A firm that hires out camera quadcopters for training flights and slow filming needs a bare frame for a four-rotor first-person-view (FPV) aircraft with 5-inch propellers. Beginners fly it, crash it and bring it back wet. The hirer's own staff fit the motors, boards, cameras and battery, and repair broken frames at the field with hand tools. The pictures sell the hire, so no propeller may show in them.

The frame must accept:

- motors with four M3 holes on 16 to 19 mm circles and a 5 mm shaft
- a flight stack on 20 or 30.5 mm squares
- a video board on a 20 mm square, M3 or M2
- a 19 mm wide flight camera with M2 side holes
- an action camera with the usual two-finger foot and M5 thumbscrew
- a battery held by 20 mm and 15 mm straps

The maker is a small firm with routers, lathes, mills and printers. It buys in sheet metal, castings, mouldings, laser cutting, plating, anodising and fasteners.

| Target | Value |
|---|---|
| Volume | 1,000 a year |
| Making cost | €35 at most |
| Thrust | 15 N from each motor |
| Payload | 250 g battery, 150 g action camera, both at 9 g |
| Bare mass | 160 g at most |
| Case space, propellers and cameras off | 300 × 250 × 110 mm |
| View free of propellers, in plan, from either camera seat | 90° at least |
| Gap between propeller tips | 35 mm at least |
| Action camera angle | 15° to 40° upward, set by hand, no slip in flight |
| Broken arm changed at the field | 10 minutes, boards left in place |
| Drop onto turf, ready to fly | 1 m, nothing breaks |
| Surroundings | wet grass; 55 °C in a parked van |

The designer's answer:

**What the loads come to**

At 9 g the battery presses with 0.25 × 9 × 9.81 = 22 N and the action camera with 13 N. With about 200 g of motors and boards, the aircraft weighs about 0.74 kg. It hovers on 1.8 N a motor, against 15 N at full thrust. A 1 m drop brings 7.3 J. If turf gives 30 mm, the mean force is about 240 N.

**Keeping propellers out of the picture**

| Choice | Taken | Rejected | Why it loses |
|---|---|---|---|
| Arm layout | Front arms 24° ahead of square, rear arms swept 53° back | Front arms at 45° | Even with motors at x = 135, the width limit, the flight camera has only about 74° clear |
| Arms | Four loose arms | One-piece cross | One broken arm scraps a blank about 260 × 200 mm |
| Battery | On top, boards beneath | Slung below | The pack would take every landing |
| Sheet | Phenolic laminate, with one glass-epoxy plate | Carbon laminate | Several times the sheet price, against a €35 frame |

The front motors sit at x = ±113, y = −50, and the rear ones at x = ±91, y = 120. Front and rear axes are 172 mm apart, so 127 mm propellers clear each other by 45 mm. The rear pair clears by 54 mm.

**Arms that break cheaply**

The rear arm is the worse one, with its motor 150.5 mm from the centre. Its shank is 9.3 × 4.5 mm, a section modulus of 31.4 mm³. Where the shank begins, 37 mm out, full thrust gives 15 × 113.5 / 31.4 = 54 MPa. The laminate breaks at about 100 MPa.

Stiffness is the price of this sheet. With a modulus of 8 GPa, the motor rises 15 × 115.5³ / (3 × 8,000 × 70.6) = 14 mm at full thrust. Carbon would hold that to about 2 mm. In hover the rise is under 2 mm, but test flights must show that this suits training and slow filming, or all arms must be carbon. A hirer who wants fast flying needs arms cut from carbon to the same outline.

Each arm is clamped between two plates by two M3 screws. The four roots butt against each other with 0.1 mm between faces, so a struck arm leans on its neighbours. One outline, turned over, serves left and right.

**The sandwich**

The battery plate is 2.5 mm thick, because a flush M3 head needs a countersink 1.6 mm deep. The pack then lies flat. Between the arms and the tail block the plate spans about 45 mm. The whole 22 N at mid-span gives 22 × 45 / 4 = 248 N mm, or 9 MPa across the 26 mm left between the openings.

The inner plate is 2 mm thick and takes the press nuts. It is glass-epoxy laminate, for the sake of nose-first landings. The boards hang below it, with 20.5 mm from the lock nuts to the side rails. Glass-epoxy insulates, so it cannot short a board.

**A cage that comes off whole**

Two side plates, 25 mm apart, carry both cameras, the skids and the canopy. They hang on two aluminium blocks, one at the nose and one at the tail. Four screws in the blocks' ends release the whole cage, so the boards can be reached. The camera keeps its angle if it is set at 15° or less.

The camera mount turns on a 5 mm standoff. Two screws in curved slots, 22 mm from the pivot, squeeze the side plates onto the mount. The slots end at 10° and 45°.

- Needed: 13 N with the camera's centre about 50 mm from the pivot is 0.65 N m.
- Given: an M3 screw at 0.5 N m pulls about 830 N. With friction of 0.15 on two faces, 2 × 0.15 × 830 × 0.022 = 5.5 N m.

The frame has no motor or gearing of its own; the rotors' bearings are in the owner's motors.

**Pieces and how they are made at 1,000 a year**

| Pieces | Material | Process | What it asks of the shape |
|---|---|---|---|
| Arms, battery plate, inner plate, side plates | Phenolic laminate; glass-epoxy for the inner plate | Routed | Flat; inside corners of 1.2 mm radius or more |
| Nose and tail block | 6061 aluminium | Bar tapped at the ends, then milled | Flats and cross holes square to the bar |
| Three standoffs, clamp bar | 6061 aluminium | Turned, tapped | Plain round bars 25 mm long |
| Four cup washers | 6061 aluminium | Turned | A cone for the screw head |
| Canopy | PA6 | Injection moulded | 1.5° draft, 1.1 mm wall, a slide on each side |
| Camera mount, camera holder | PETG | Filament printed | A flat face on the bed, no supports, reamed bores |

The cost aim allows one simple mould. It goes to the canopy, a thin shell that needs nylon's toughness. The two camera seats are small and need no tooling when printed. PETG softens near 70 °C, above the van's 55 °C; PLA would not stand it.

**Bought parts**

- Eleven M3 × 10 countersunk screws with press nuts hold the sandwich; four more go in the cup washers.
- Four M3 × 8 countersunk screws and six M3 × 8 button screws join the blocks and standoffs.
- Four M3 × 25 stack screws have lock nuts and nylon board nuts.

**Leads**

Motor leads run along the arms and enter through the cage's open sides. The battery lead drops through a window in both plates. The flight camera's plug passes an 11 × 9 mm opening in its holder.

**Assembly and repair**

1. Press the nuts into the inner plate and fit the stack screws, whose heads the battery plate will cover.
2. Lay on the arms, tail block and battery plate. Tighten the eleven screws to 1 N m with threadlocker.
3. Screw the nose block under the battery plate's tongue.
4. Build the cage with its canopy and camera seats.
5. Lift the cage on from below and fit the four end screws.

With the camera mount at 15° or less, the cage comes off about 10 mm down, then 9 mm forward, so that the mount clears the tongue, then down. A steeper mount would meet the tongue on the way, so it is tilted back first. A video board wider than 25 mm on the rear M3 holes would meet the tail posts on the way forward, so its screws are drawn first, through the openings in the battery plate.

To free an arm, draw its two screws. A front arm must be eased forward before it slides out, to pass a stack screw's head. Changing the stack pattern is slower, since the battery plate has to come off.

**Check against the brief**

The model below does not yet have a settled choice of arms, and it cannot be released without one.

| Target | Verdict |
|---|---|
| Parts to accept | Met as drawn: motor slots for 16 to 19 mm circles round a 7 mm bore, holes for both stacks and both video boards, 19.2 mm between the flight camera's ears, 3.2 mm finger gaps, 22.6 mm strap slots |
| 1,000 a year | Not shown: the hours for 8,000 routed, 8,000 turned, 2,000 milled and 2,000 printed pieces must be worked out |
| €35 | Not costed, which must be done before release. Phenolic sheet, loose arms and the single mould serve it; the glass-epoxy plate costs more than a phenolic one |
| 15 N a motor | Met for a single pull: 54 MPa in the rear arm against about 100. Not shown for repeated pulls, wet or hot: arms must be cycled so, and widened if they crack |
| Payload at 9 g | Battery met: 9 MPa in its plate against about 100. Camera hold 5.5 N m against 0.65 when freshly tightened, not shown after creep |
| 160 g | To be tested. Estimate 145 g, over my own aim of 123 g |
| Case space | Met: 259 × 215 × 91 mm, with the camera mount at its highest |
| 90° clear view | Met: 106° from the action camera's seat at 45° tilt, 124° from the flight camera's |
| 35 mm tip gap | Met: 45 mm |
| 15° to 40° | Angle met: 10° to 45°, with a hex key for the two clamp screws. Slip at the camera's own thumbscrew to be tested |
| Arm change | To be tested |
| 1 m drop | Missed motor first: an arm would break. Nose first to be tested: by estimate the inner plate sees 230 MPa and breaks at about 340. Flat not shown: the rails may break. Other landings to be tested |
| Wet grass, 55 °C | To be tested: the PETG may creep under the clamp, whose bar must then be as long as the mount is wide. Blackened screws need oil after each wet flight, which a note in the box must ask for, or zinc plating instead |

Weak spots, all still open:

- **Nose.** I estimate about 115 MPa in the inner plate for the drop's 240 N under the chin. If the turf pushes back evenly harder with depth, the blow peaks at twice its mean, and the plate sees 2 × 115 = 230 MPa. Phenolic laminate would break at 100 MPa or so. Glass-epoxy breaks at about 340 MPa, and costs 4 g more but no board room. Nose-first drops must still prove it.
- **Arms.** They flex 14 mm at full thrust, so the note in the box must tell the hirer's staff to tune the flight controller for soft arms. A rear arm breaks at 100 × 31.4 / 113.5 = 28 N on its motor, and a drop that lands there can bring far more. Carbon arms must be priced and drop-tested; if they break too, or €35 cannot bear them, I ask the buyer whether an arm may break in such a landing.
- **Rails.** Each is 5 × 3 mm. A stone at mid-span breaks one at about 50 N if its ends can turn, and at about twice that if the posts hold them. If the canopy hands them a whole flat drop, each sees 240 N at the peak, against 110 to 165 N spread evenly. The side plates must be glass-epoxy, or the rails deeper.
- **Strap slots.** The front strap loops round the plate's edge; if that tears in flight, the strap lets go and the battery may fall on someone. A strap drawn to 50 N, my guess for a hard pull by hand, lifts the strip outside the slot by both its legs, with 100 N. Spread over 15 mm of a 22.6 mm span whose ends can turn, that gives 100 × (22.6 / 4 − 15 / 8) = 378 N mm. A strip 1.7 mm wide would see 213 MPa and break. The plate leaves 5.7 mm, which sees 64 MPa, and 4.6 mm outside the rear slots, whose strap does not loop round the edge. Pull tests with a tight strap must still prove it.
- **Camera fingers.** They are printed upright, so a hard blow can split them between layers. If drops with a camera on do so, the mount must be printed on its side, with supports.

design.py (build123d, millimetres) builds the pieces and their assembly, and ends with product, the parts list, where each made piece names the folder of its shop programs. Its other words: bodies: what moves as one, the first standing still; joins: how the copies of a body hold; joints: a tree, each at 0 in the pose drawn; holds_by: the pair that keeps a setting, or hand, or load; stops: copies that meet at the end of a range; order: each copy with the way it comes from, and how far; show: about six seconds of the product at work; carries: the load of its use; yearly: how many are made in a year; spec: the ratings, loads, sizes and flows of such a product; tools: tool points with their payload.

FILE: design.py
"""Deadcat frame of a 5-inch FPV quadcopter, bare as it is sold. x to the right, y toward the tail, z up."""
import math

from build123d import *


# Sandwich: battery plate, arms and inner plate
deck_z = 43  # top of the battery plate above the skids; it leaves 20.5 for the flight stack
deck_t = 2.5
arm_t = 4.5
inner_t = 2
arm_z = deck_z - deck_t - arm_t / 2
inner_z = deck_z - deck_t - arm_t - inner_t

# M3 fasteners
m3, m3_core, m3_clear, m2_clear = 3, 2.5, 3.2, 2.2
sink_d = 6.4  # 90 degree seat of a flush DIN 7991 M3 head
nut_hole = 4.25  # seat of a KF2-M3 broaching nut
outer_screw, inner_screw, tail_screw, nose_screw = (22.4, 18.3), (13.3, 11), (5, 69), (4, -46.2)

# Board seats
stack_small, stack_large = 20, 30.5  # the 20 x 20 and 30.5 x 30.5 flight stack patterns
stack_y = -11  # a board of 44 ends well ahead of the video board
head_room = 3.2  # from a stack screw's axis to the arm roots, between which its head lies
rear_bay_y, rear_bay_shift = 46, 7.5  # 20 x 20 video board pattern for M3, and again further forward for M2

# Arms
front_reach, front_angle, front_shank = 124, -24, 9.8
rear_reach, rear_angle, rear_shank = 150.5, 53, 9.3
shoulder_at, shoulder_r = 37, 7
flare_length, flare_r = 26, 60
pad_skew = -2
pad_corners = [(-6, 12, 5), (0.5, 9.7, 10), (7.6, 12.2, 4)]  # along the arm, across it, radius
pad_tip, pad_tip_r = 18.8, 3
pad_window = [(7.2, 0, 5), (9.6, -4.5, 1.5), (14.8, 0, 2), (9.6, 4.5, 1.5)]
motor_bore = 7
motor_circles = (16, 19)  # M3 bolt circles of the 16 x 19 motor base
butt = 0.05  # from each root face to the frame's centre lines
root_relief = 4  # round the centre screw
front_heel, rear_heel = 15, 12  # where the shank's straight edge ends in the root
notch_in, notch_out, notch_y = stack_small / 2 - head_room, stack_small / 2 + head_room, stack_y + stack_small / 2 - head_room
front_root = [(notch_out, -0.8, 0.5), (notch_out, notch_y, 2.5), (notch_in, notch_y, 2.5), (notch_in, -butt, 0.5),
              (butt, -butt, 0), (butt, -5.5, 1), (22.5, -25, 5)]
rear_root = [(butt, 7, 1), (butt, butt, 0), (6.5, butt, 1), (12.5, 6.5, 6), (27, 14, 4), (28, 20, 4)]

# Cage
bay = 25  # between the side plates
side_t = 3
sheet_play = 0.25  # between routed edges
rail_z, rail_h = 4.5, 5  # the rail arches from skid to skid, over the canopy's flange
rail_front, rail_back, rail_ramp = -33, 58, 5
tail_y, shoulder_y = 73, -39.5
lug_r = 5
post_foot, post_y = -38.5, -34.5  # rear edge of the front post, whose top bears under the inner plate
guard = [(-81, 33.5, 12), (-79, 10, 10), (-58, 0, 20)]  # bow round the flight camera's lens: y, z, radius
throat_z = 51  # where the bow leaves the cheek
cheek_slope = 12.5  # of its top edge, which the action camera's thumbscrew passes at every angle
cheek_windows = [[(-68, 61, 2), (-77, 33, 8), (-75.3, 12.7, 6), (-51, 1.3, 5), (-51, 38, 10)],
                 [(-64.5, 64, 1.5), (-59.5, 52, 1.5), (-52, 61.5, 1.5)],
                 [(67, 12.5, 1.9), (71, 12.5, 1.9), (71, 32.5, 1.9), (67, 32.5, 1.9)]]
key_slot, key_slot_z = (21, 4.7), 22  # in the front post; it takes a key of the camera holder
chin_post = (nose_screw[1], 7)  # y and z of the front lower standoff
tail_post = (tail_screw[1], chin_post[1])

# Camera tilt
pivot = (-69, 64)  # y and z
nose_r = 5.5
clamp_reach = 22  # from the pivot to the clamp screws
tilt, tilt_low, tilt_high = 15, 10, 45  # as set, and the ends of the curved slots

# Battery plate
deck_w, waist_w, tongue_w, tongue_y = 67, 47, 16.4, -50  # 5.7 is left outside the front strap slots, 4.6 outside the rear; the tongue ends under the camera mount
deck_corners = [(tongue_w / 2, tongue_y, 1), (tongue_w / 2, shoulder_y, 1.5), (bay / 2 + side_t, shoulder_y, 0.5), (deck_w / 2, -20.5, 6),
                (deck_w / 2, 21, 7), (waist_w / 2, 28.5, 7), (waist_w / 2, 54, 3), (bay / 2 - sheet_play, 63, 2), (bay / 2 - sheet_play, tail_y, 0.5)]
# Rear slots: a 20 mm strap passes between the plates. Front slots, part covered by the arms: a 15 mm strap lies on the plate
# and loops down through each slot and up round the plate's edge. Neither strap enters the electronics bay.
strap_slot = (22.6, 4.2)
strap_places = [(25.7, 0), (16.8, 41.5)]
side_window = [(16.4, -3.2, 1.2), (20.8, -5.6, 1.2), (20.8, 5.6, 1.2), (16.4, 3.2, 1.2)]
lead_window = [(6, -26.4, 1.2), (4, -15.7, 1.2)]
access_d = (6.2, 5.2)

# Inner plate
inner_corners = [(bay / 2 - sheet_play, -42.5, 0.5), (bay / 2 - sheet_play, post_foot, 1.5), (bay / 2 + side_t, post_foot, 1),
                 (28, -21.5, 4), (28, -8.3, 2), (23.5, -4.7, 2), (23.5, 11.5, 2), (27.5, 14.5, 3), (27.5, 21, 4),
                 (15.3, 31.5, 4), (15.3, 57, 4), (bay / 2 - sheet_play, 61, 3), (bay / 2 - sheet_play, tail_y + 0.5, 1)]
inner_windows = [[(6.5, -28.5, 2), (5, -19.5, 2)], [(5.5, 7, 3), (5.5, 63, 3)]]  # the first passes the battery lead, the other saves weight

# Turned pieces
standoff_d, standoff_thread = 5, 7
clamp_d = 6  # wide enough to bear on both flanks of the tilt slot
cup_d, cup_top_d, cup_h, cup_sink = 7.6, 6, 1.9, 5.6
block_d, block_thread = 6.5, 5.8  # nose and tail block, which tie the cage to the sandwich
nose_bore = 6.6  # depth of the nose block's flat-bottomed core holes
edge_break = 0.3

# Printed pieces
grip = 0.05  # by which the reamed bores and the keys are tight
mount_w = bay + 0.1  # the side plates squeeze both mounts
sleeve_r = 4.3
sleeve_bore = standoff_d - grip
pivot_bore = standoff_d + 0.05  # reamed to turn on its standoff; the mount is tight on the clamp bar
finger_t, finger_gap, outer_finger_t, finger_r, finger_bore = 3, 3.2, 4, 7.5, 5.3  # GoPro three-finger mount, for the camera's own M5 thumbscrew and nut
finger_axis = (12.5, 22)  # behind and above the pivot
finger_foot, finger_blend = 17, 1.5
finger_room = 8.2  # from the axis down to the solid foot that joins the fingers
nut_flats, nut_depth = 8.2, 2  # pocket of the M5 nut
base_t, base_bevel, base_r = 9.2, 2, 3.5
holder_w, holder_t = 17, 2
camera_w = 19.2  # 19 mm micro camera with M2 side holes
camera_axis = (-62, 23)
ear_r, ear_root, ear_gusset = 3.5, 11, 3.5
camera_lead, lead_rim = (11, 9), 2.5  # window for the camera's plug
key_h, key_length = 7, 2.5

# Canopy
canopy_w, canopy_wall, canopy_draft, canopy_r = 24.6, 1.1, 1.5, 2.2
canopy_floor, canopy_top = 0.5, 12
canopy_front, canopy_chin, canopy_back = -68, -56, 74.5
chin_angle = 22
canopy_bore = standoff_d - 0.1
chin_slot = 7.3  # the front holes are slots, since nylon swells
canopy_rim = [(-72, 7, 0), (-53, canopy_top, 4), (-40, canopy_top, 4), (rail_front, rail_z, 6), (rail_back, rail_z, 6), (64, canopy_top, 4)]
flange_inset, flange_r, flange_blend = 3.5, 2.5, 0.5  # the flanges bear under the rails, and end this far short of the ramps
vent, vent_pitch = (14, 3), 7  # cooling slots under the stack

# Places worked out from the sizes
sandwich_screws = [(0, 0), *[(sx * x, sy * y) for x, y in (inner_screw, outer_screw) for sx in (-1, 1) for sy in (-1, 1)],
                   *[(sx * tail_screw[0], tail_screw[1]) for sx in (-1, 1)]]
nose_screws = [(sx * nose_screw[0], nose_screw[1]) for sx in (-1, 1)]
lug, nose_post = (tail_screw[1], arm_z), (nose_screw[1], arm_z)  # y and z of the tail block and the nose block


def square(pitch, y):
    """The four holes of a board pattern about (0, y)."""
    return [(sx * pitch / 2, y + sy * pitch / 2) for sx, sy in ((-1, -1), (1, -1), (1, 1), (-1, 1))]


def turned(corners, angle, shift=0):
    """Corners turned about the origin, then moved along x."""
    c, s = math.cos(math.radians(angle)), math.sin(math.radians(angle))
    return [(shift + x * c - y * s, x * s + y * c, *rest) for x, y, *rest in corners]


def both_sides(corners):
    """The right half of an outline, completed by its mirror image."""
    return [*corners, *[(-x, y, r) for x, y, r in reversed(corners)]]


def rounded(corners):
    """A face through corners (x, y, radius)."""
    area = sum(a[0] * b[1] - b[0] * a[1] for a, b in zip(corners, corners[1:] + corners[:1]))
    with BuildSketch(mode=Mode.PRIVATE) as face:
        Polygon(*[c[:2] for c in (corners if area > 0 else corners[::-1])], align=None)
        for x, y, r in corners:
            if r:
                fillet(face.vertices().sort_by_distance((x, y, 0))[0], r)
    return face.sketch


def clamp_place(angle):
    """y and z of the clamp screws at a camera angle."""
    return pivot[0] + clamp_reach * math.cos(math.radians(angle)), pivot[1] - clamp_reach * math.sin(math.radians(angle))


def arm_outline(reach, angle, shank, heel, root):
    """An arm along +x from the frame's centre: root, shoulder, shank, flare and motor pad."""
    pad = [*[(x, -y, r) for x, y, r in pad_corners], (pad_tip, 0, pad_tip_r), *reversed(pad_corners)]
    corners = [(heel, shank / 2, shoulder_r), *turned(root, -angle), (shoulder_at, -shank / 2, shoulder_r),
               (reach - flare_length, -shank / 2, flare_r), *turned(pad, pad_skew, reach), (reach - flare_length, shank / 2, flare_r)]
    with BuildSketch(mode=Mode.PRIVATE) as face:
        add(rounded(corners))
        Circle(root_relief / 2, mode=Mode.SUBTRACT)
    return face.sketch


def pad_openings(reach):
    """The four motor screw slots and the window in the tip."""
    small, large = motor_circles
    with BuildSketch(mode=Mode.PRIVATE) as face:
        with Locations((reach, 0)):
            with PolarLocations((small + large) / 4, 4, start_angle=45 + pad_skew):
                SlotCenterToCenter((large - small) / 2, m3_clear)
        add(rounded(turned(pad_window, pad_skew, reach)))
    return face.sketch


def arm_screws(angle):
    """The two root screws in the arm's own axes."""
    return turned([(x, math.copysign(y, angle)) for x, y in (inner_screw, outer_screw)], -angle)


front_arm = (front_reach, front_angle, front_shank, front_heel, front_root)
rear_arm = (rear_reach, rear_angle, rear_shank, rear_heel, rear_root)


def arm(reach, angle, shank, heel, root):
    """Routed with the fibres along x; the left arm is the right one turned over."""
    outline, openings = arm_outline(reach, angle, shank, heel, root), pad_openings(reach)
    with BuildPart() as part:
        extrude(outline, amount=arm_t / 2, both=True)
        extrude(openings, amount=arm_t / 2, both=True, mode=Mode.SUBTRACT)
        with Locations((reach, 0)):
            Hole(motor_bore / 2)
        with Locations(*arm_screws(angle)):
            Hole(m3_clear / 2)
    return part.part


def make_front_arm():
    return arm(*front_arm)


def make_rear_arm():
    return arm(*rear_arm)


def access_opening():
    """Over one M3 and one M2 hole of the rear bay."""
    big, small = access_d[0] / 2, access_d[1] / 2
    s = (big - small) / rear_bay_shift
    c = math.sqrt(1 - s * s)
    with BuildSketch(mode=Mode.PRIVATE) as face:
        with BuildLine():
            upper = ThreePointArc((big * c, -big * s), (0, big), (-big * c, -big * s))
            lower = ThreePointArc((-small * c, -rear_bay_shift - small * s), (0, -rear_bay_shift - small), (small * c, -rear_bay_shift - small * s))
            Line(upper @ 1, lower @ 0)
            Line(lower @ 1, upper @ 0)
        make_face()
    return face.sketch


def deck_openings():
    """Strap slots, side windows, the battery lead's window and the openings over the rear bay."""
    access, window, lead = access_opening(), rounded(side_window), rounded(both_sides(lead_window))
    with BuildSketch(mode=Mode.PRIVATE) as face:
        with Locations(*[(sx * x, y) for x, y in strap_places for sx in (-1, 1)]):
            SlotOverall(*strap_slot, rotation=90)
        with PolarLocations(0, 2):
            add(window)
        add(lead)
        with Locations(*square(stack_small, rear_bay_y)):
            add(access)
    return face.sketch


def make_battery_plate():
    outline, openings = rounded(both_sides(deck_corners)), deck_openings()
    with BuildPart() as part:
        extrude(outline, amount=deck_t)
        extrude(openings, amount=deck_t, mode=Mode.SUBTRACT)
        with Locations(*[(x, y, deck_t) for x, y in sandwich_screws + nose_screws]):
            CounterSinkHole(m3_clear / 2, sink_d / 2, counter_sink_angle=90)
    return part.part


stack_holes = square(stack_small, stack_y) + square(stack_large, stack_y)
rear_m3_holes, rear_m2_holes = square(stack_small, rear_bay_y), square(stack_small, rear_bay_y - rear_bay_shift)


def make_inner_plate():
    outline, windows = rounded(both_sides(inner_corners)), [rounded(both_sides(w)) for w in inner_windows]
    with BuildPart() as part:
        extrude(outline, amount=inner_t)
        for window in windows:
            extrude(window, amount=inner_t, mode=Mode.SUBTRACT)
        for places, d in ((sandwich_screws, nut_hole), (stack_holes + rear_m3_holes, m3_clear), (rear_m2_holes, m2_clear)):
            with Locations(*places):
                Hole(d / 2)
    return part.part


def side_outline():
    """Skids, rail, tail post, front post, cheek and camera guard; the sketch's x is the frame's y."""
    nose_y, cheek_y, rail_top = pivot[0] - nose_r, shoulder_y - 0.5, rail_z + rail_h
    nose_top = pivot[1] + nose_r * math.tan(math.radians(45 + cheek_slope / 2))
    cheek_top = nose_top - (cheek_y - nose_y) * math.tan(math.radians(cheek_slope))
    arch = [(rail_front - rail_ramp, 0, 4), (rail_front, rail_z, 4), (rail_back, rail_z, 4), (rail_back + rail_ramp, 0, 4)]
    tail = [(lug[0] + lug_r, 0, 6), *[(lug[0] + s * lug_r, lug[1] + lug_r, lug_r - 0.1) for s in (1, -1)], (lug[0] - lug_r, rail_top, 5)]
    post = [(post_foot, rail_top, 5), (post_y, inner_z, 0.8), (cheek_y, inner_z, 1.2)]
    cheek = [(cheek_y - 1, cheek_top, nose_r), (nose_y, nose_top, nose_r), (nose_y, throat_z, 20)]
    return rounded([*arch, *tail, *post, *cheek, *guard])


def side_windows():
    with BuildSketch(mode=Mode.PRIVATE) as face:
        for window in cheek_windows:
            add(rounded(window))
        with Locations((chin_post[0] + sleeve_r - (key_slot[1] + grip) / 2, key_slot_z)):
            SlotOverall(*key_slot, rotation=90)
    return face.sketch


def tilt_slot():
    with BuildSketch(mode=Mode.PRIVATE) as face:
        with BuildLine():
            arc = CenterArc(pivot, clamp_reach, -tilt_high, tilt_high - tilt_low)
        SlotArc(arc, m3_clear)
    return face.sketch


standoffs = [pivot, chin_post, tail_post]
button_screws = [pivot, chin_post, nose_post]
side_holes = [*standoffs, nose_post, lug]


def make_side_plate():
    """The right one. The screw into the tail block lies flush in its outer face."""
    outline, openings = side_outline(), [tilt_slot(), side_windows()]
    with BuildPart() as part:
        extrude(outline, amount=side_t)
        for opening in openings:
            extrude(opening, amount=side_t, dir=(0, 0, 1), mode=Mode.SUBTRACT)
        with Locations(*side_holes):
            Hole(m3_clear / 2)
        with Locations((*lug, side_t)):
            CounterSinkHole(m3_clear / 2, sink_d / 2, counter_sink_angle=90)
    return part.part


def make_left_side_plate():
    right = make_side_plate()
    with BuildPart() as part:
        mirror(right, about=Plane.XZ)
    return part.part


def cross_bar(d, thread=standoff_thread, bore=bay / 2):
    """Spans the bay, with an M3 thread in each end."""
    with BuildPart() as part:
        Cylinder(d / 2, bay)
        chamfer(part.edges().filter_by(GeomType.CIRCLE), edge_break)
        for hole, depth in ((m3_core, bore), (m3, thread)):
            with Locations((0, 0, (bay - depth) / 2), (0, 0, (depth - bay) / 2)):
                Cylinder(hole / 2, depth, mode=Mode.SUBTRACT)
    return part.part


def make_standoff():
    return cross_bar(standoff_d)


def make_clamp_bar():
    return cross_bar(clamp_d)


def make_tail_block():
    """Fills the sandwich at the tail; a screw draws each side plate onto its end."""
    bar = cross_bar(block_d, block_thread)
    with BuildPart() as part:
        add(bar, rotation=(0, 90, 0))
        Box(2 * bay, block_d, arm_t, mode=Mode.INTERSECT)
        with GridLocations(2 * tail_screw[0], 0, 2, 1):
            Hole(m3_clear / 2)
    return part.part


nose_flat = tongue_w + 2 * sheet_play


def make_nose_block():
    """Its flat is screwed under the battery plate's tongue; a screw draws each side plate onto its end."""
    bar = cross_bar(block_d, block_thread, nose_bore)
    with BuildPart() as part:
        add(bar, rotation=(0, 90, 0))
        with Locations((0, 0, arm_t / 2)):
            Box(nose_flat, block_d, block_d, align=(Align.CENTER, Align.CENTER, Align.MIN), mode=Mode.SUBTRACT)
        with GridLocations(2 * nose_screw[0], 0, 2, 1):
            Hole(m3 / 2)
    return part.part


def make_cup_washer():
    with BuildPart() as part:
        with BuildSketch(Plane.XZ):
            with BuildLine():
                TangentArc((cup_d / 2, 0), (cup_top_d / 2, cup_h), tangent=(0, 1))
                Polyline((cup_top_d / 2, cup_h), (cup_sink / 2, cup_h), (m3_clear / 2, cup_h - (cup_sink - m3_clear) / 2), (m3_clear / 2, 0), (cup_d / 2, 0))
            make_face()
        revolve(axis=Axis.Z)
    return part.part


def make_camera_mount():
    """Tilting seat of the action camera. Origin on the pivot; it is printed on its flat underside."""
    front, rear, half = -sleeve_r, clamp_reach + base_t / 2, base_t / 2
    base = rounded([(front + base_bevel, -half, 0), (rear - base_bevel, -half, 0), (rear, base_bevel - half, 0),
                    (rear, half, base_r), (front, half, base_r), (front, base_bevel - half, 0)])
    fingers_w, gap_x = finger_t + 2 * (finger_gap + outer_finger_t), (finger_t + finger_gap) / 2
    with BuildPart() as part:
        extrude(Plane.YZ * base, amount=mount_w / 2, both=True)
        with BuildSketch(Plane.YZ):
            with Locations(finger_axis):
                Circle(finger_r)
                Trapezoid(finger_foot, finger_axis[1] - half, math.degrees(math.atan2(finger_axis[1] - half, finger_foot / 2 - finger_r)), align=(Align.CENTER, Align.MAX))
        extrude(amount=fingers_w / 2, both=True)
        seat = part.faces().filter_by(Plane.XY).sort_by(Axis.Z)[-1]
        fillet(seat.inner_wires()[0].edges(), finger_blend)
        with Locations(*[(sx * gap_x, finger_axis[0], finger_axis[1] - finger_room) for sx in (-1, 1)]):
            Box(finger_gap, finger_foot, 2 * finger_room, align=(Align.CENTER, Align.CENTER, Align.MIN), mode=Mode.SUBTRACT)
        with BuildSketch(Plane.YZ):
            Circle(pivot_bore / 2)
            with Locations((clamp_reach, 0)):
                Circle((clamp_d - grip) / 2)
            with Locations(finger_axis):
                Circle(finger_bore / 2)
        extrude(amount=mount_w / 2, both=True, mode=Mode.SUBTRACT)
        with BuildSketch(Plane.YZ.offset(fingers_w / 2)):
            with Locations(finger_axis):
                RegularPolygon(nut_flats / 2, 6, major_radius=False, rotation=90)
        extrude(amount=-nut_depth, mode=Mode.SUBTRACT)
    return part.part


def make_camera_holder():
    """Seat of the flight camera, tight on the chin standoff and keyed into the side plates. Origin on that standoff; it is printed on its flat back."""
    ear_y, ear_z = camera_axis[0] - chin_post[0], camera_axis[1] - chin_post[1]
    on_back = (Align.CENTER, Align.MAX, Align.CENTER)
    with BuildPart() as part:
        with BuildSketch(Plane.YZ):
            Circle(sleeve_r)
            Rectangle(sleeve_r, 2 * sleeve_r, align=(Align.MIN, Align.CENTER))
            with Locations((sleeve_r, 0)):
                Rectangle(holder_t, ear_z + camera_lead[1] / 2 + lead_rim, align=(Align.MAX, Align.MIN))
        extrude(amount=holder_w / 2, both=True)
        with Locations((0, sleeve_r, ear_z)):
            Box(mount_w, holder_t, ear_root, align=on_back)
        with Locations(*[(sx * (mount_w + key_length) / 2, sleeve_r, ear_z) for sx in (-1, 1)]):
            Box(key_length, key_slot[1] + grip, key_h, align=on_back)
        for x in (-mount_w / 2, camera_w / 2):  # ears
            with BuildSketch(Plane.YZ.offset(x)):
                with Locations((ear_y, ear_z)):
                    Circle(ear_r)
                    Polygon((0, ear_r), (0, -ear_r), (-ear_y - sleeve_r, -ear_root / 2), (sleeve_r - ear_y, -ear_root / 2),
                            (sleeve_r - ear_y, ear_root / 2), (-ear_y - sleeve_r, ear_root / 2), align=None)
                    Circle(m2_clear / 2, mode=Mode.SUBTRACT)
            extrude(amount=(mount_w - camera_w) / 2)
        with BuildSketch(Plane.XY.offset(ear_z)):
            root_x, root_y = camera_w / 2, sleeve_r - holder_t
            Polygon((root_x, root_y), (root_x - ear_gusset, root_y), (root_x, root_y - ear_gusset), align=None)
            mirror(about=Plane.YZ)
        extrude(amount=ear_root / 2, both=True)
        with BuildSketch(Plane.YZ):
            Circle(sleeve_bore / 2)
        extrude(amount=holder_w / 2, both=True, mode=Mode.SUBTRACT)
        with BuildSketch(Plane.XZ.offset(-sleeve_r)):
            with Locations((0, ear_z)):
                RectangleRounded(*camera_lead, 2)
        extrude(amount=holder_t, mode=Mode.SUBTRACT)
    return part.part


def canopy_form(inset):
    """The canopy's outside (inset 0), or the room in it (inset one wall), drafted and carried 1 past the rim."""
    lean, top, floor = math.tan(math.radians(canopy_draft)), canopy_top + 1, canopy_floor + inset
    rise = math.tan(math.radians(chin_angle))
    chin = canopy_chin + inset * math.tan(math.radians(chin_angle / 2))
    front, back, half = canopy_front + inset, canopy_back - inset, canopy_w / 2 - inset
    lip = floor + (chin - front) * rise
    side = rounded([(front - (top - lip) * lean, top, 0), (front, lip, 3.5 - inset), (chin, floor, 20 - inset),
                    (back - (canopy_top - floor) * lean, floor, 6 - inset), (back + lean, top, 0)])
    foot = half - (canopy_top - floor) * lean
    section = rounded([(-foot, floor, 0), (foot, floor, 0), (half + lean, top, 0), (-half - lean, top, 0)])
    with BuildPart(mode=Mode.PRIVATE) as form:
        extrude(Plane.YZ * side, amount=canopy_w, both=True)
        extrude(Plane.XZ * section, amount=2 * canopy_back, both=True, mode=Mode.INTERSECT)
        flanks = form.faces().sort_by(Axis.X)
        fillet([e for f in (flanks[0], flanks[-1]) for e in f.edges() if e.center().Z < top - 0.01], canopy_r - inset)
    return form.part


def canopy_outside():
    """The pan with its two flanges, carried 1 past the rim."""
    pan = canopy_form(0)
    with BuildPart(mode=Mode.PRIVATE) as form:
        add(pan)
        with BuildSketch(Plane.XY.offset(rail_z - canopy_wall)):
            with Locations((0, (rail_front + rail_back) / 2)):
                RectangleRounded(bay + 2 * side_t, rail_back - rail_front - 2 * flange_inset, flange_r)
        extrude(amount=canopy_wall + 1)
        roots = form.edges().filter_by(Axis.Y).filter_by_position(Axis.Z, rail_z - canopy_wall - 0.01, rail_z - canopy_wall + 0.01)
        fillet(roots.filter_by_position(Axis.X, -bay / 2, bay / 2), flange_blend)
    return form.part


def above_rim(reach=100):
    """All that lies above the canopy's stepped rim."""
    line = rounded([(-reach, canopy_rim[0][1], 0), *canopy_rim, (reach, canopy_top, 0), (reach, reach, 0), (-reach, reach, 0)])
    with BuildPart(mode=Mode.PRIVATE) as part:
        extrude(Plane.YZ * line, amount=reach, both=True)
    return part.part


def canopy_holes():
    """A round hole grips the tail standoff and locates the canopy; a slot grips the chin standoff."""
    with BuildSketch(Plane.YZ, mode=Mode.PRIVATE) as face:
        with Locations(tail_post):
            Circle(canopy_bore / 2)
        with Locations(chin_post):
            SlotOverall(chin_slot, canopy_bore)
    return face.sketch


def canopy_vents():
    with BuildPart(mode=Mode.PRIVATE) as part:
        with BuildSketch():
            with Locations((0, stack_y)):
                with GridLocations(0, vent_pitch, 1, 4):
                    SlotOverall(*vent)
        extrude(amount=canopy_floor + canopy_wall, taper=-canopy_draft)
    return part.part


def make_canopy():
    """Shields the electronics bay from below, and hands a blow on to the rails by its flanges."""
    outside, cuts, holes = canopy_outside(), [canopy_form(canopy_wall), above_rim(), canopy_vents()], canopy_holes()
    with BuildPart() as part:
        add(outside)
        for cut in cuts:
            add(cut, mode=Mode.SUBTRACT)
        extrude(holes, amount=canopy_w, both=True, mode=Mode.SUBTRACT)
    return part.part


# Bought fasteners
sunk_head_d, sunk_head_h = 6, 1.7  # DIN 7991 M3
sandwich_length, cup_length, block_length, stack_length, button_length = 10, 10, 8, 25, 8
press_nut_d, press_nut_h, press_nut_shank = 5.56, 1.5, 1.5  # KF2-M3
lock_nut_flats, lock_nut_h, lock_nut_hex = 5.5, 4, 3  # DIN 985 M3; it locks the stack screw, and keeps the speed controller's grommets 2.5 below the press nuts
# 19 of each stack screw stand beyond its lock nut: enough for two boards on 8 mm grommets and the board nut that retains them.
board_nut_h = 2.4  # DIN 934 M3 in nylon, run up against the lock nut until the boards are fitted


def sunk_screw(length):
    with BuildPart() as part:
        with BuildSketch(Plane.XZ):
            Polygon((0, 0), (0, -length), (1.2, -length), (m3 / 2, 0.3 - length), (m3 / 2, -sunk_head_h),
                    (sunk_head_d / 2, (sunk_head_d - m3) / 2 - sunk_head_h), (sunk_head_d / 2, 0), align=None)
        revolve(axis=Axis.Z)
        with BuildSketch():
            RegularPolygon(1, 6, major_radius=False)
        extrude(amount=-1.5, mode=Mode.SUBTRACT)
    return part.part


def make_sandwich_screw():
    return sunk_screw(sandwich_length)


def make_cup_screw():
    return sunk_screw(cup_length)


def make_block_screw():
    return sunk_screw(block_length)


def domed_screw(length):
    with BuildPart() as part:
        with BuildSketch(Plane.XZ):
            with BuildLine():
                Polyline((1.2, 1.65), (0, 1.65), (0, -length), (1.15, -length), (m3 / 2, 0.35 - length), (m3 / 2, 0), (2.85, 0), (2.85, 0.25))
                RadiusArc((2.85, 0.25), (1.2, 1.65), -3)
            make_face()
        revolve(axis=Axis.Z)
        with BuildSketch(Plane.XY.offset(1.65)):
            RegularPolygon(1, 6, major_radius=False)
        extrude(amount=-1.1, mode=Mode.SUBTRACT)
    return part.part


def make_button_screw():
    return domed_screw(button_length)


def make_stack_screw():
    return domed_screw(stack_length)


def make_press_nut():
    with BuildPart() as part:
        Cylinder(press_nut_d / 2, press_nut_h, align=(Align.CENTER, Align.CENTER, Align.MIN))
        Cylinder((nut_hole + 0.05) / 2, press_nut_shank, align=(Align.CENTER, Align.CENTER, Align.MAX))  # its knurl, 4.68 across, broaches into the laminate
        Hole(m3 / 2)
    return part.part


def make_stack_nut():
    with BuildPart() as part:
        with BuildSketch():
            RegularPolygon(lock_nut_flats / 2, 6, major_radius=False)
        extrude(amount=lock_nut_hex)
        Cylinder(lock_nut_flats / 2 - 0.15, lock_nut_h, align=(Align.CENTER, Align.CENTER, Align.MIN))
        fillet(part.edges().group_by(Axis.Z)[-1], 0.5)
        Hole(m3 / 2)
    return part.part


def make_board_nut():
    with BuildPart() as part:
        with BuildSketch():
            RegularPolygon(lock_nut_flats / 2, 6, major_radius=False)
        extrude(amount=board_nut_h)
        Hole(m3 / 2)
    return part.part


def across(place, x):
    """At x on the cross axis through place (y, z), with z pointing outward."""
    return Location((x, *place), (0, -90 if x < 0 else 90, 0))


clamp = clamp_place(tilt)
outside = bay / 2 + side_t
stack_screws = square(stack_small, stack_y)
cup_seat = outside + cup_h + (sink_d - cup_sink) / 2

if __name__ == "__main__":
    front, rear, standoff, cup_washer = make_front_arm(), make_rear_arm(), make_standoff(), make_cup_washer()
    sandwich_screw, cup_screw, block_screw, stack_screw = make_sandwich_screw(), make_cup_screw(), make_block_screw(), make_stack_screw()
    button_screw, press_nut, stack_nut, board_nut = make_button_screw(), make_press_nut(), make_stack_nut(), make_board_nut()
    right, left, hanging = Location((0, 0, arm_z)), Location((0, 0, arm_z), (0, 180, 0)), (180, 0, 0)
    assembly = Compound(children=[
        Location((0, 0, inner_z)) * make_inner_plate(),  # Inner plate-1
        Location((0, 0, deck_z - deck_t)) * make_battery_plate(),  # Battery plate-1
        *[side * Rot(0, 0, front_angle) * front for side in (left, right)],  # Front arm
        *[side * Rot(0, 0, rear_angle) * rear for side in (left, right)],  # Rear arm
        Location((0, *lug)) * make_tail_block(),  # Tail block-1
        Location((0, *nose_post)) * make_nose_block(),  # Nose block-1
        Location(Plane.YZ.offset(bay / 2)) * make_side_plate(),  # Side plate-1
        Location(Plane((-bay / 2, 0, 0), x_dir=(0, 1, 0), z_dir=(-1, 0, 0))) * make_left_side_plate(),  # Left side plate-1
        Location() * make_canopy(),  # Canopy-1
        Location((0, *chin_post)) * make_camera_holder(),  # Camera holder-1
        Location((0, *pivot), (-tilt, 0, 0)) * make_camera_mount(),  # Camera mount-1
        across(clamp, 0) * make_clamp_bar(),  # Clamp bar-1
        *[across(place, 0) * standoff for place in standoffs],  # Standoff
        *[across(place, sx * outside) * cup_washer for place in (clamp, tail_post) for sx in (-1, 1)],  # Cup washer
        *[across(place, sx * cup_seat) * cup_screw for place in (clamp, tail_post) for sx in (-1, 1)],  # Cup screw
        *[across(place, sx * outside) * button_screw for place in button_screws for sx in (-1, 1)],  # Button screw
        *[Location((x, y, deck_z)) * block_screw for x, y in nose_screws],  # Block screw
        *[across(lug, sx * outside) * block_screw for sx in (-1, 1)],  # Block screw
        *[Location((x, y, deck_z)) * sandwich_screw for x, y in sandwich_screws],  # Sandwich screw
        *[Location((x, y, inner_z), hanging) * press_nut for x, y in sandwich_screws],  # Press nut
        *[Location((x, y, inner_z + inner_t)) * stack_screw for x, y in stack_screws],  # Stack screw
        *[Location((x, y, inner_z), hanging) * stack_nut for x, y in stack_screws],  # Stack nut
        *[Location((x, y, inner_z - lock_nut_h), hanging) * board_nut for x, y in stack_screws],  # Board nut
    ])


def copies(name, *numbers):
    return [f"{name}-{n}" for n in numbers]


def put(names, way, travel):
    return {"put": names, "from": way, "travel": travel}


def carbon(folder, colour="#2e2f30"):
    return {"folder": folder, "material": "phenolic laminate", "finish": f"{colour} plastic"}


def din7991(length):
    return {"bought": f"countersunk socket screw DIN 7991 M3x{length}", "material": "bolt steel 23MnB4", "finish": "blackened steel",
            "threads": [{"male": True, "d": m3, "pitch": 0.5, "from": [0, 0, -sunk_head_h], "to": [0, 0, -length]}]}


def female(start, end):
    return {"male": False, "d": m3, "pitch": 0.5, "from": start, "to": end}


def tapped(folder, threads):
    return {"folder": folder, "material": "aluminium 6061-T6", "finish": "#18181a anodised aluminium", "threads": threads}


bar_threads = [female([0, 0, s * bay / 2], [0, 0, s * (bay / 2 - standoff_thread)]) for s in (-1, 1)]
block_threads = [female([s * bay / 2, 0, 0], [s * (bay / 2 - block_thread), 0, 0]) for s in (-1, 1)]
tongue_threads = [female([x, 0, arm_t / 2], [x, 0, -block_d / 2]) for x, _ in nose_screws]
UP, DOWN, LEFT, RIGHT = [0, 0, 1], [0, 0, -1], [-1, 0, 0], [1, 0, 0]
motor_thrust = 15  # newtons from one 5-inch propeller at full throttle
eleven, four = range(1, len(sandwich_screws) + 1), range(1, 5)
(finger_y, finger_z), = turned([finger_axis], -tilt)

# The frame is sold without motors, boards, cameras, battery and leads, so it has no drives and no supply rails.
product = {
    "name": "Deadcat FPV quadcopter frame for 5-inch propellers",
    "yearly": 1000,
    "pieces": {
        "Front arm": carbon("front_arm"),
        "Rear arm": carbon("rear_arm"),
        "Battery plate": carbon("battery_plate"),
        "Inner plate": {**carbon("inner_plate"), "material": "glass-epoxy laminate FR4"},  # it takes the blow of a nose-first landing
        "Side plate": carbon("side_plate", "#1d1d1e"),
        "Left side plate": carbon("left_side_plate", "#1d1d1e"),
        "Tail block": tapped("tail_block", block_threads),
        "Nose block": tapped("nose_block", block_threads + tongue_threads),
        "Standoff": tapped("standoff", bar_threads),
        "Clamp bar": tapped("clamp_bar", bar_threads),
        "Cup washer": {"folder": "cup_washer", "material": "aluminium 6061-T6", "finish": "#1aa3d9 anodised aluminium"},
        "Canopy": {"folder": "canopy", "material": "PA6", "finish": "#131314 plastic"},
        "Camera mount": {"folder": "camera_mount", "material": "PETG", "finish": "#131314 plastic"},
        "Camera holder": {"folder": "camera_holder", "material": "PETG", "finish": "#131314 plastic"},
        "Sandwich screw": din7991(sandwich_length),
        "Cup screw": din7991(cup_length),
        "Block screw": din7991(block_length),
        "Stack screw": {"bought": f"ISO7380 M3x{stack_length}", "finish": "blackened steel"},
        "Button screw": {"bought": f"ISO7380 M3x{button_length}", "finish": "blackened steel"},
        "Press nut": {"bought": "knurled broaching press nut KF2-M3", "material": "free-cutting steel 11SMnPb30", "finish": "zinc steel",
                      "threads": [female([0, 0, press_nut_h], [0, 0, -press_nut_shank])]},
        "Stack nut": {"bought": "aluminium lock nut with nylon insert, DIN 985 M3", "material": "aluminium 7075-T6", "finish": "#18181a anodised aluminium",
                      "threads": [female([0, 0, 0], [0, 0, lock_nut_hex])]},
        "Board nut": {"bought": "nylon hexagon nut DIN 934 M3", "material": "PA6", "finish": "#131314 plastic", "threads": [female([0, 0, 0], [0, 0, board_nut_h])]},
    },
    "bodies": {"frame": ["Inner plate-1"], "camera mount": ["Camera mount-1", "Clamp bar-1", *copies("Cup washer", 1, 2), *copies("Cup screw", 1, 2)]},
    "joins": [*[[nut, "Inner plate-1", "press"] for nut in copies("Press nut", *eleven)],
              ["Clamp bar-1", "Camera mount-1", "press"], ["Standoff-2", "Camera holder-1", "press"], ["Standoff-3", "Canopy-1", "press"]],
    "joints": [{"name": "camera tilt", "type": "hinge", "on": "frame", "moves": "camera mount", "at": [0, *pivot], "axis": LEFT,
                "range": [tilt_low - tilt, tilt_high - tilt], "holds_by": ["Cup washer-2", "Side plate-1"]}],  # the cup screws draw both cheeks onto the mount and its clamp bar
    "stops": [{"joint": "camera tilt", "at": end - tilt, "between": ["Cup screw-2", "Side plate-1"]} for end in (tilt_low, tilt_high)],
    "tools": [{"on": "Camera mount-1", "at": [0, pivot[0] + finger_y, pivot[1] + finger_z], "payload_kg": 0.15}],
    # The screws in press nuts (1 N m) and standoffs (0.5 N m) go in with medium threadlocker, which is no join here
    "order": [
        {"put": ["Inner plate-1"]},
        put(copies("Press nut", *eleven), DOWN, 10),
        put(copies("Stack screw", *four), UP, 30),
        put(copies("Stack nut", *four), DOWN, 25),
        put(copies("Board nut", *four), DOWN, 25),
        *[put([name], UP, 15) for name in (*copies("Front arm", 1, 2), *copies("Rear arm", 1, 2), "Tail block-1", "Battery plate-1")],
        put(copies("Sandwich screw", *eleven), UP, 20),
        put(["Nose block-1"], DOWN, 15),
        put(copies("Block screw", 1, 2), UP, 15),
        {"group": "belly", "steps": [{"put": ["Canopy-1"]}, put(["Camera holder-1"], UP, 20), put(copies("Standoff", 2, 3), RIGHT, 30)]},
        {"group": "tilt seat", "steps": [{"put": ["Camera mount-1"]}, put(["Standoff-1", "Clamp bar-1"], RIGHT, 30)]},
        {"group": "cage", "steps": [{"put": ["Left side plate-1"]}, put(["@belly"], RIGHT, 20), put(["Button screw-3"], LEFT, 15),
                                    put(["@tilt seat"], RIGHT, 20), put(["Button screw-1"], LEFT, 15),
                                    put(copies("Cup washer", 1, 3), LEFT, 10), put(copies("Cup screw", 1, 3), LEFT, 15),
                                    put(["Side plate-1"], RIGHT, 20), put(copies("Button screw", 2, 4), RIGHT, 15),
                                    put(copies("Cup washer", 2, 4), RIGHT, 10), put(copies("Cup screw", 2, 4), RIGHT, 15)]},
        {"put": ["@cage"], "path": [[0, 0, -9.7], [0, -9, 0], [0, 0, -85]]},
        put(["Button screw-5", "Block screw-3"], LEFT, 15),
        put(["Button screw-6", "Block screw-4"], RIGHT, 15),
    ],
    "show": [{"move": {"camera tilt": tilt_high - tilt}, "seconds": 2}, {"move": {"camera tilt": tilt_low - tilt}, "seconds": 2.5}, {"move": {"camera tilt": 0}, "seconds": 1.5}],
    "carries": [{"on": ["Battery plate-1"], "newtons": 22}, {"on": ["Camera mount-1"], "newtons": 13}],  # a 250 g battery and a 150 g action camera at the 9 g of full throttle
    "spec": {"grams": 123, "size": [261, 219, None],
             "loads": [{"on": name, "newtons": motor_thrust, "way": UP, "at": [*turned([(reach, 0)], angle)[0], arm_z]}
                       for name, reach, angle in (("Front arm-2", front_reach, front_angle), ("Rear arm-2", rear_reach, rear_angle))]},
}
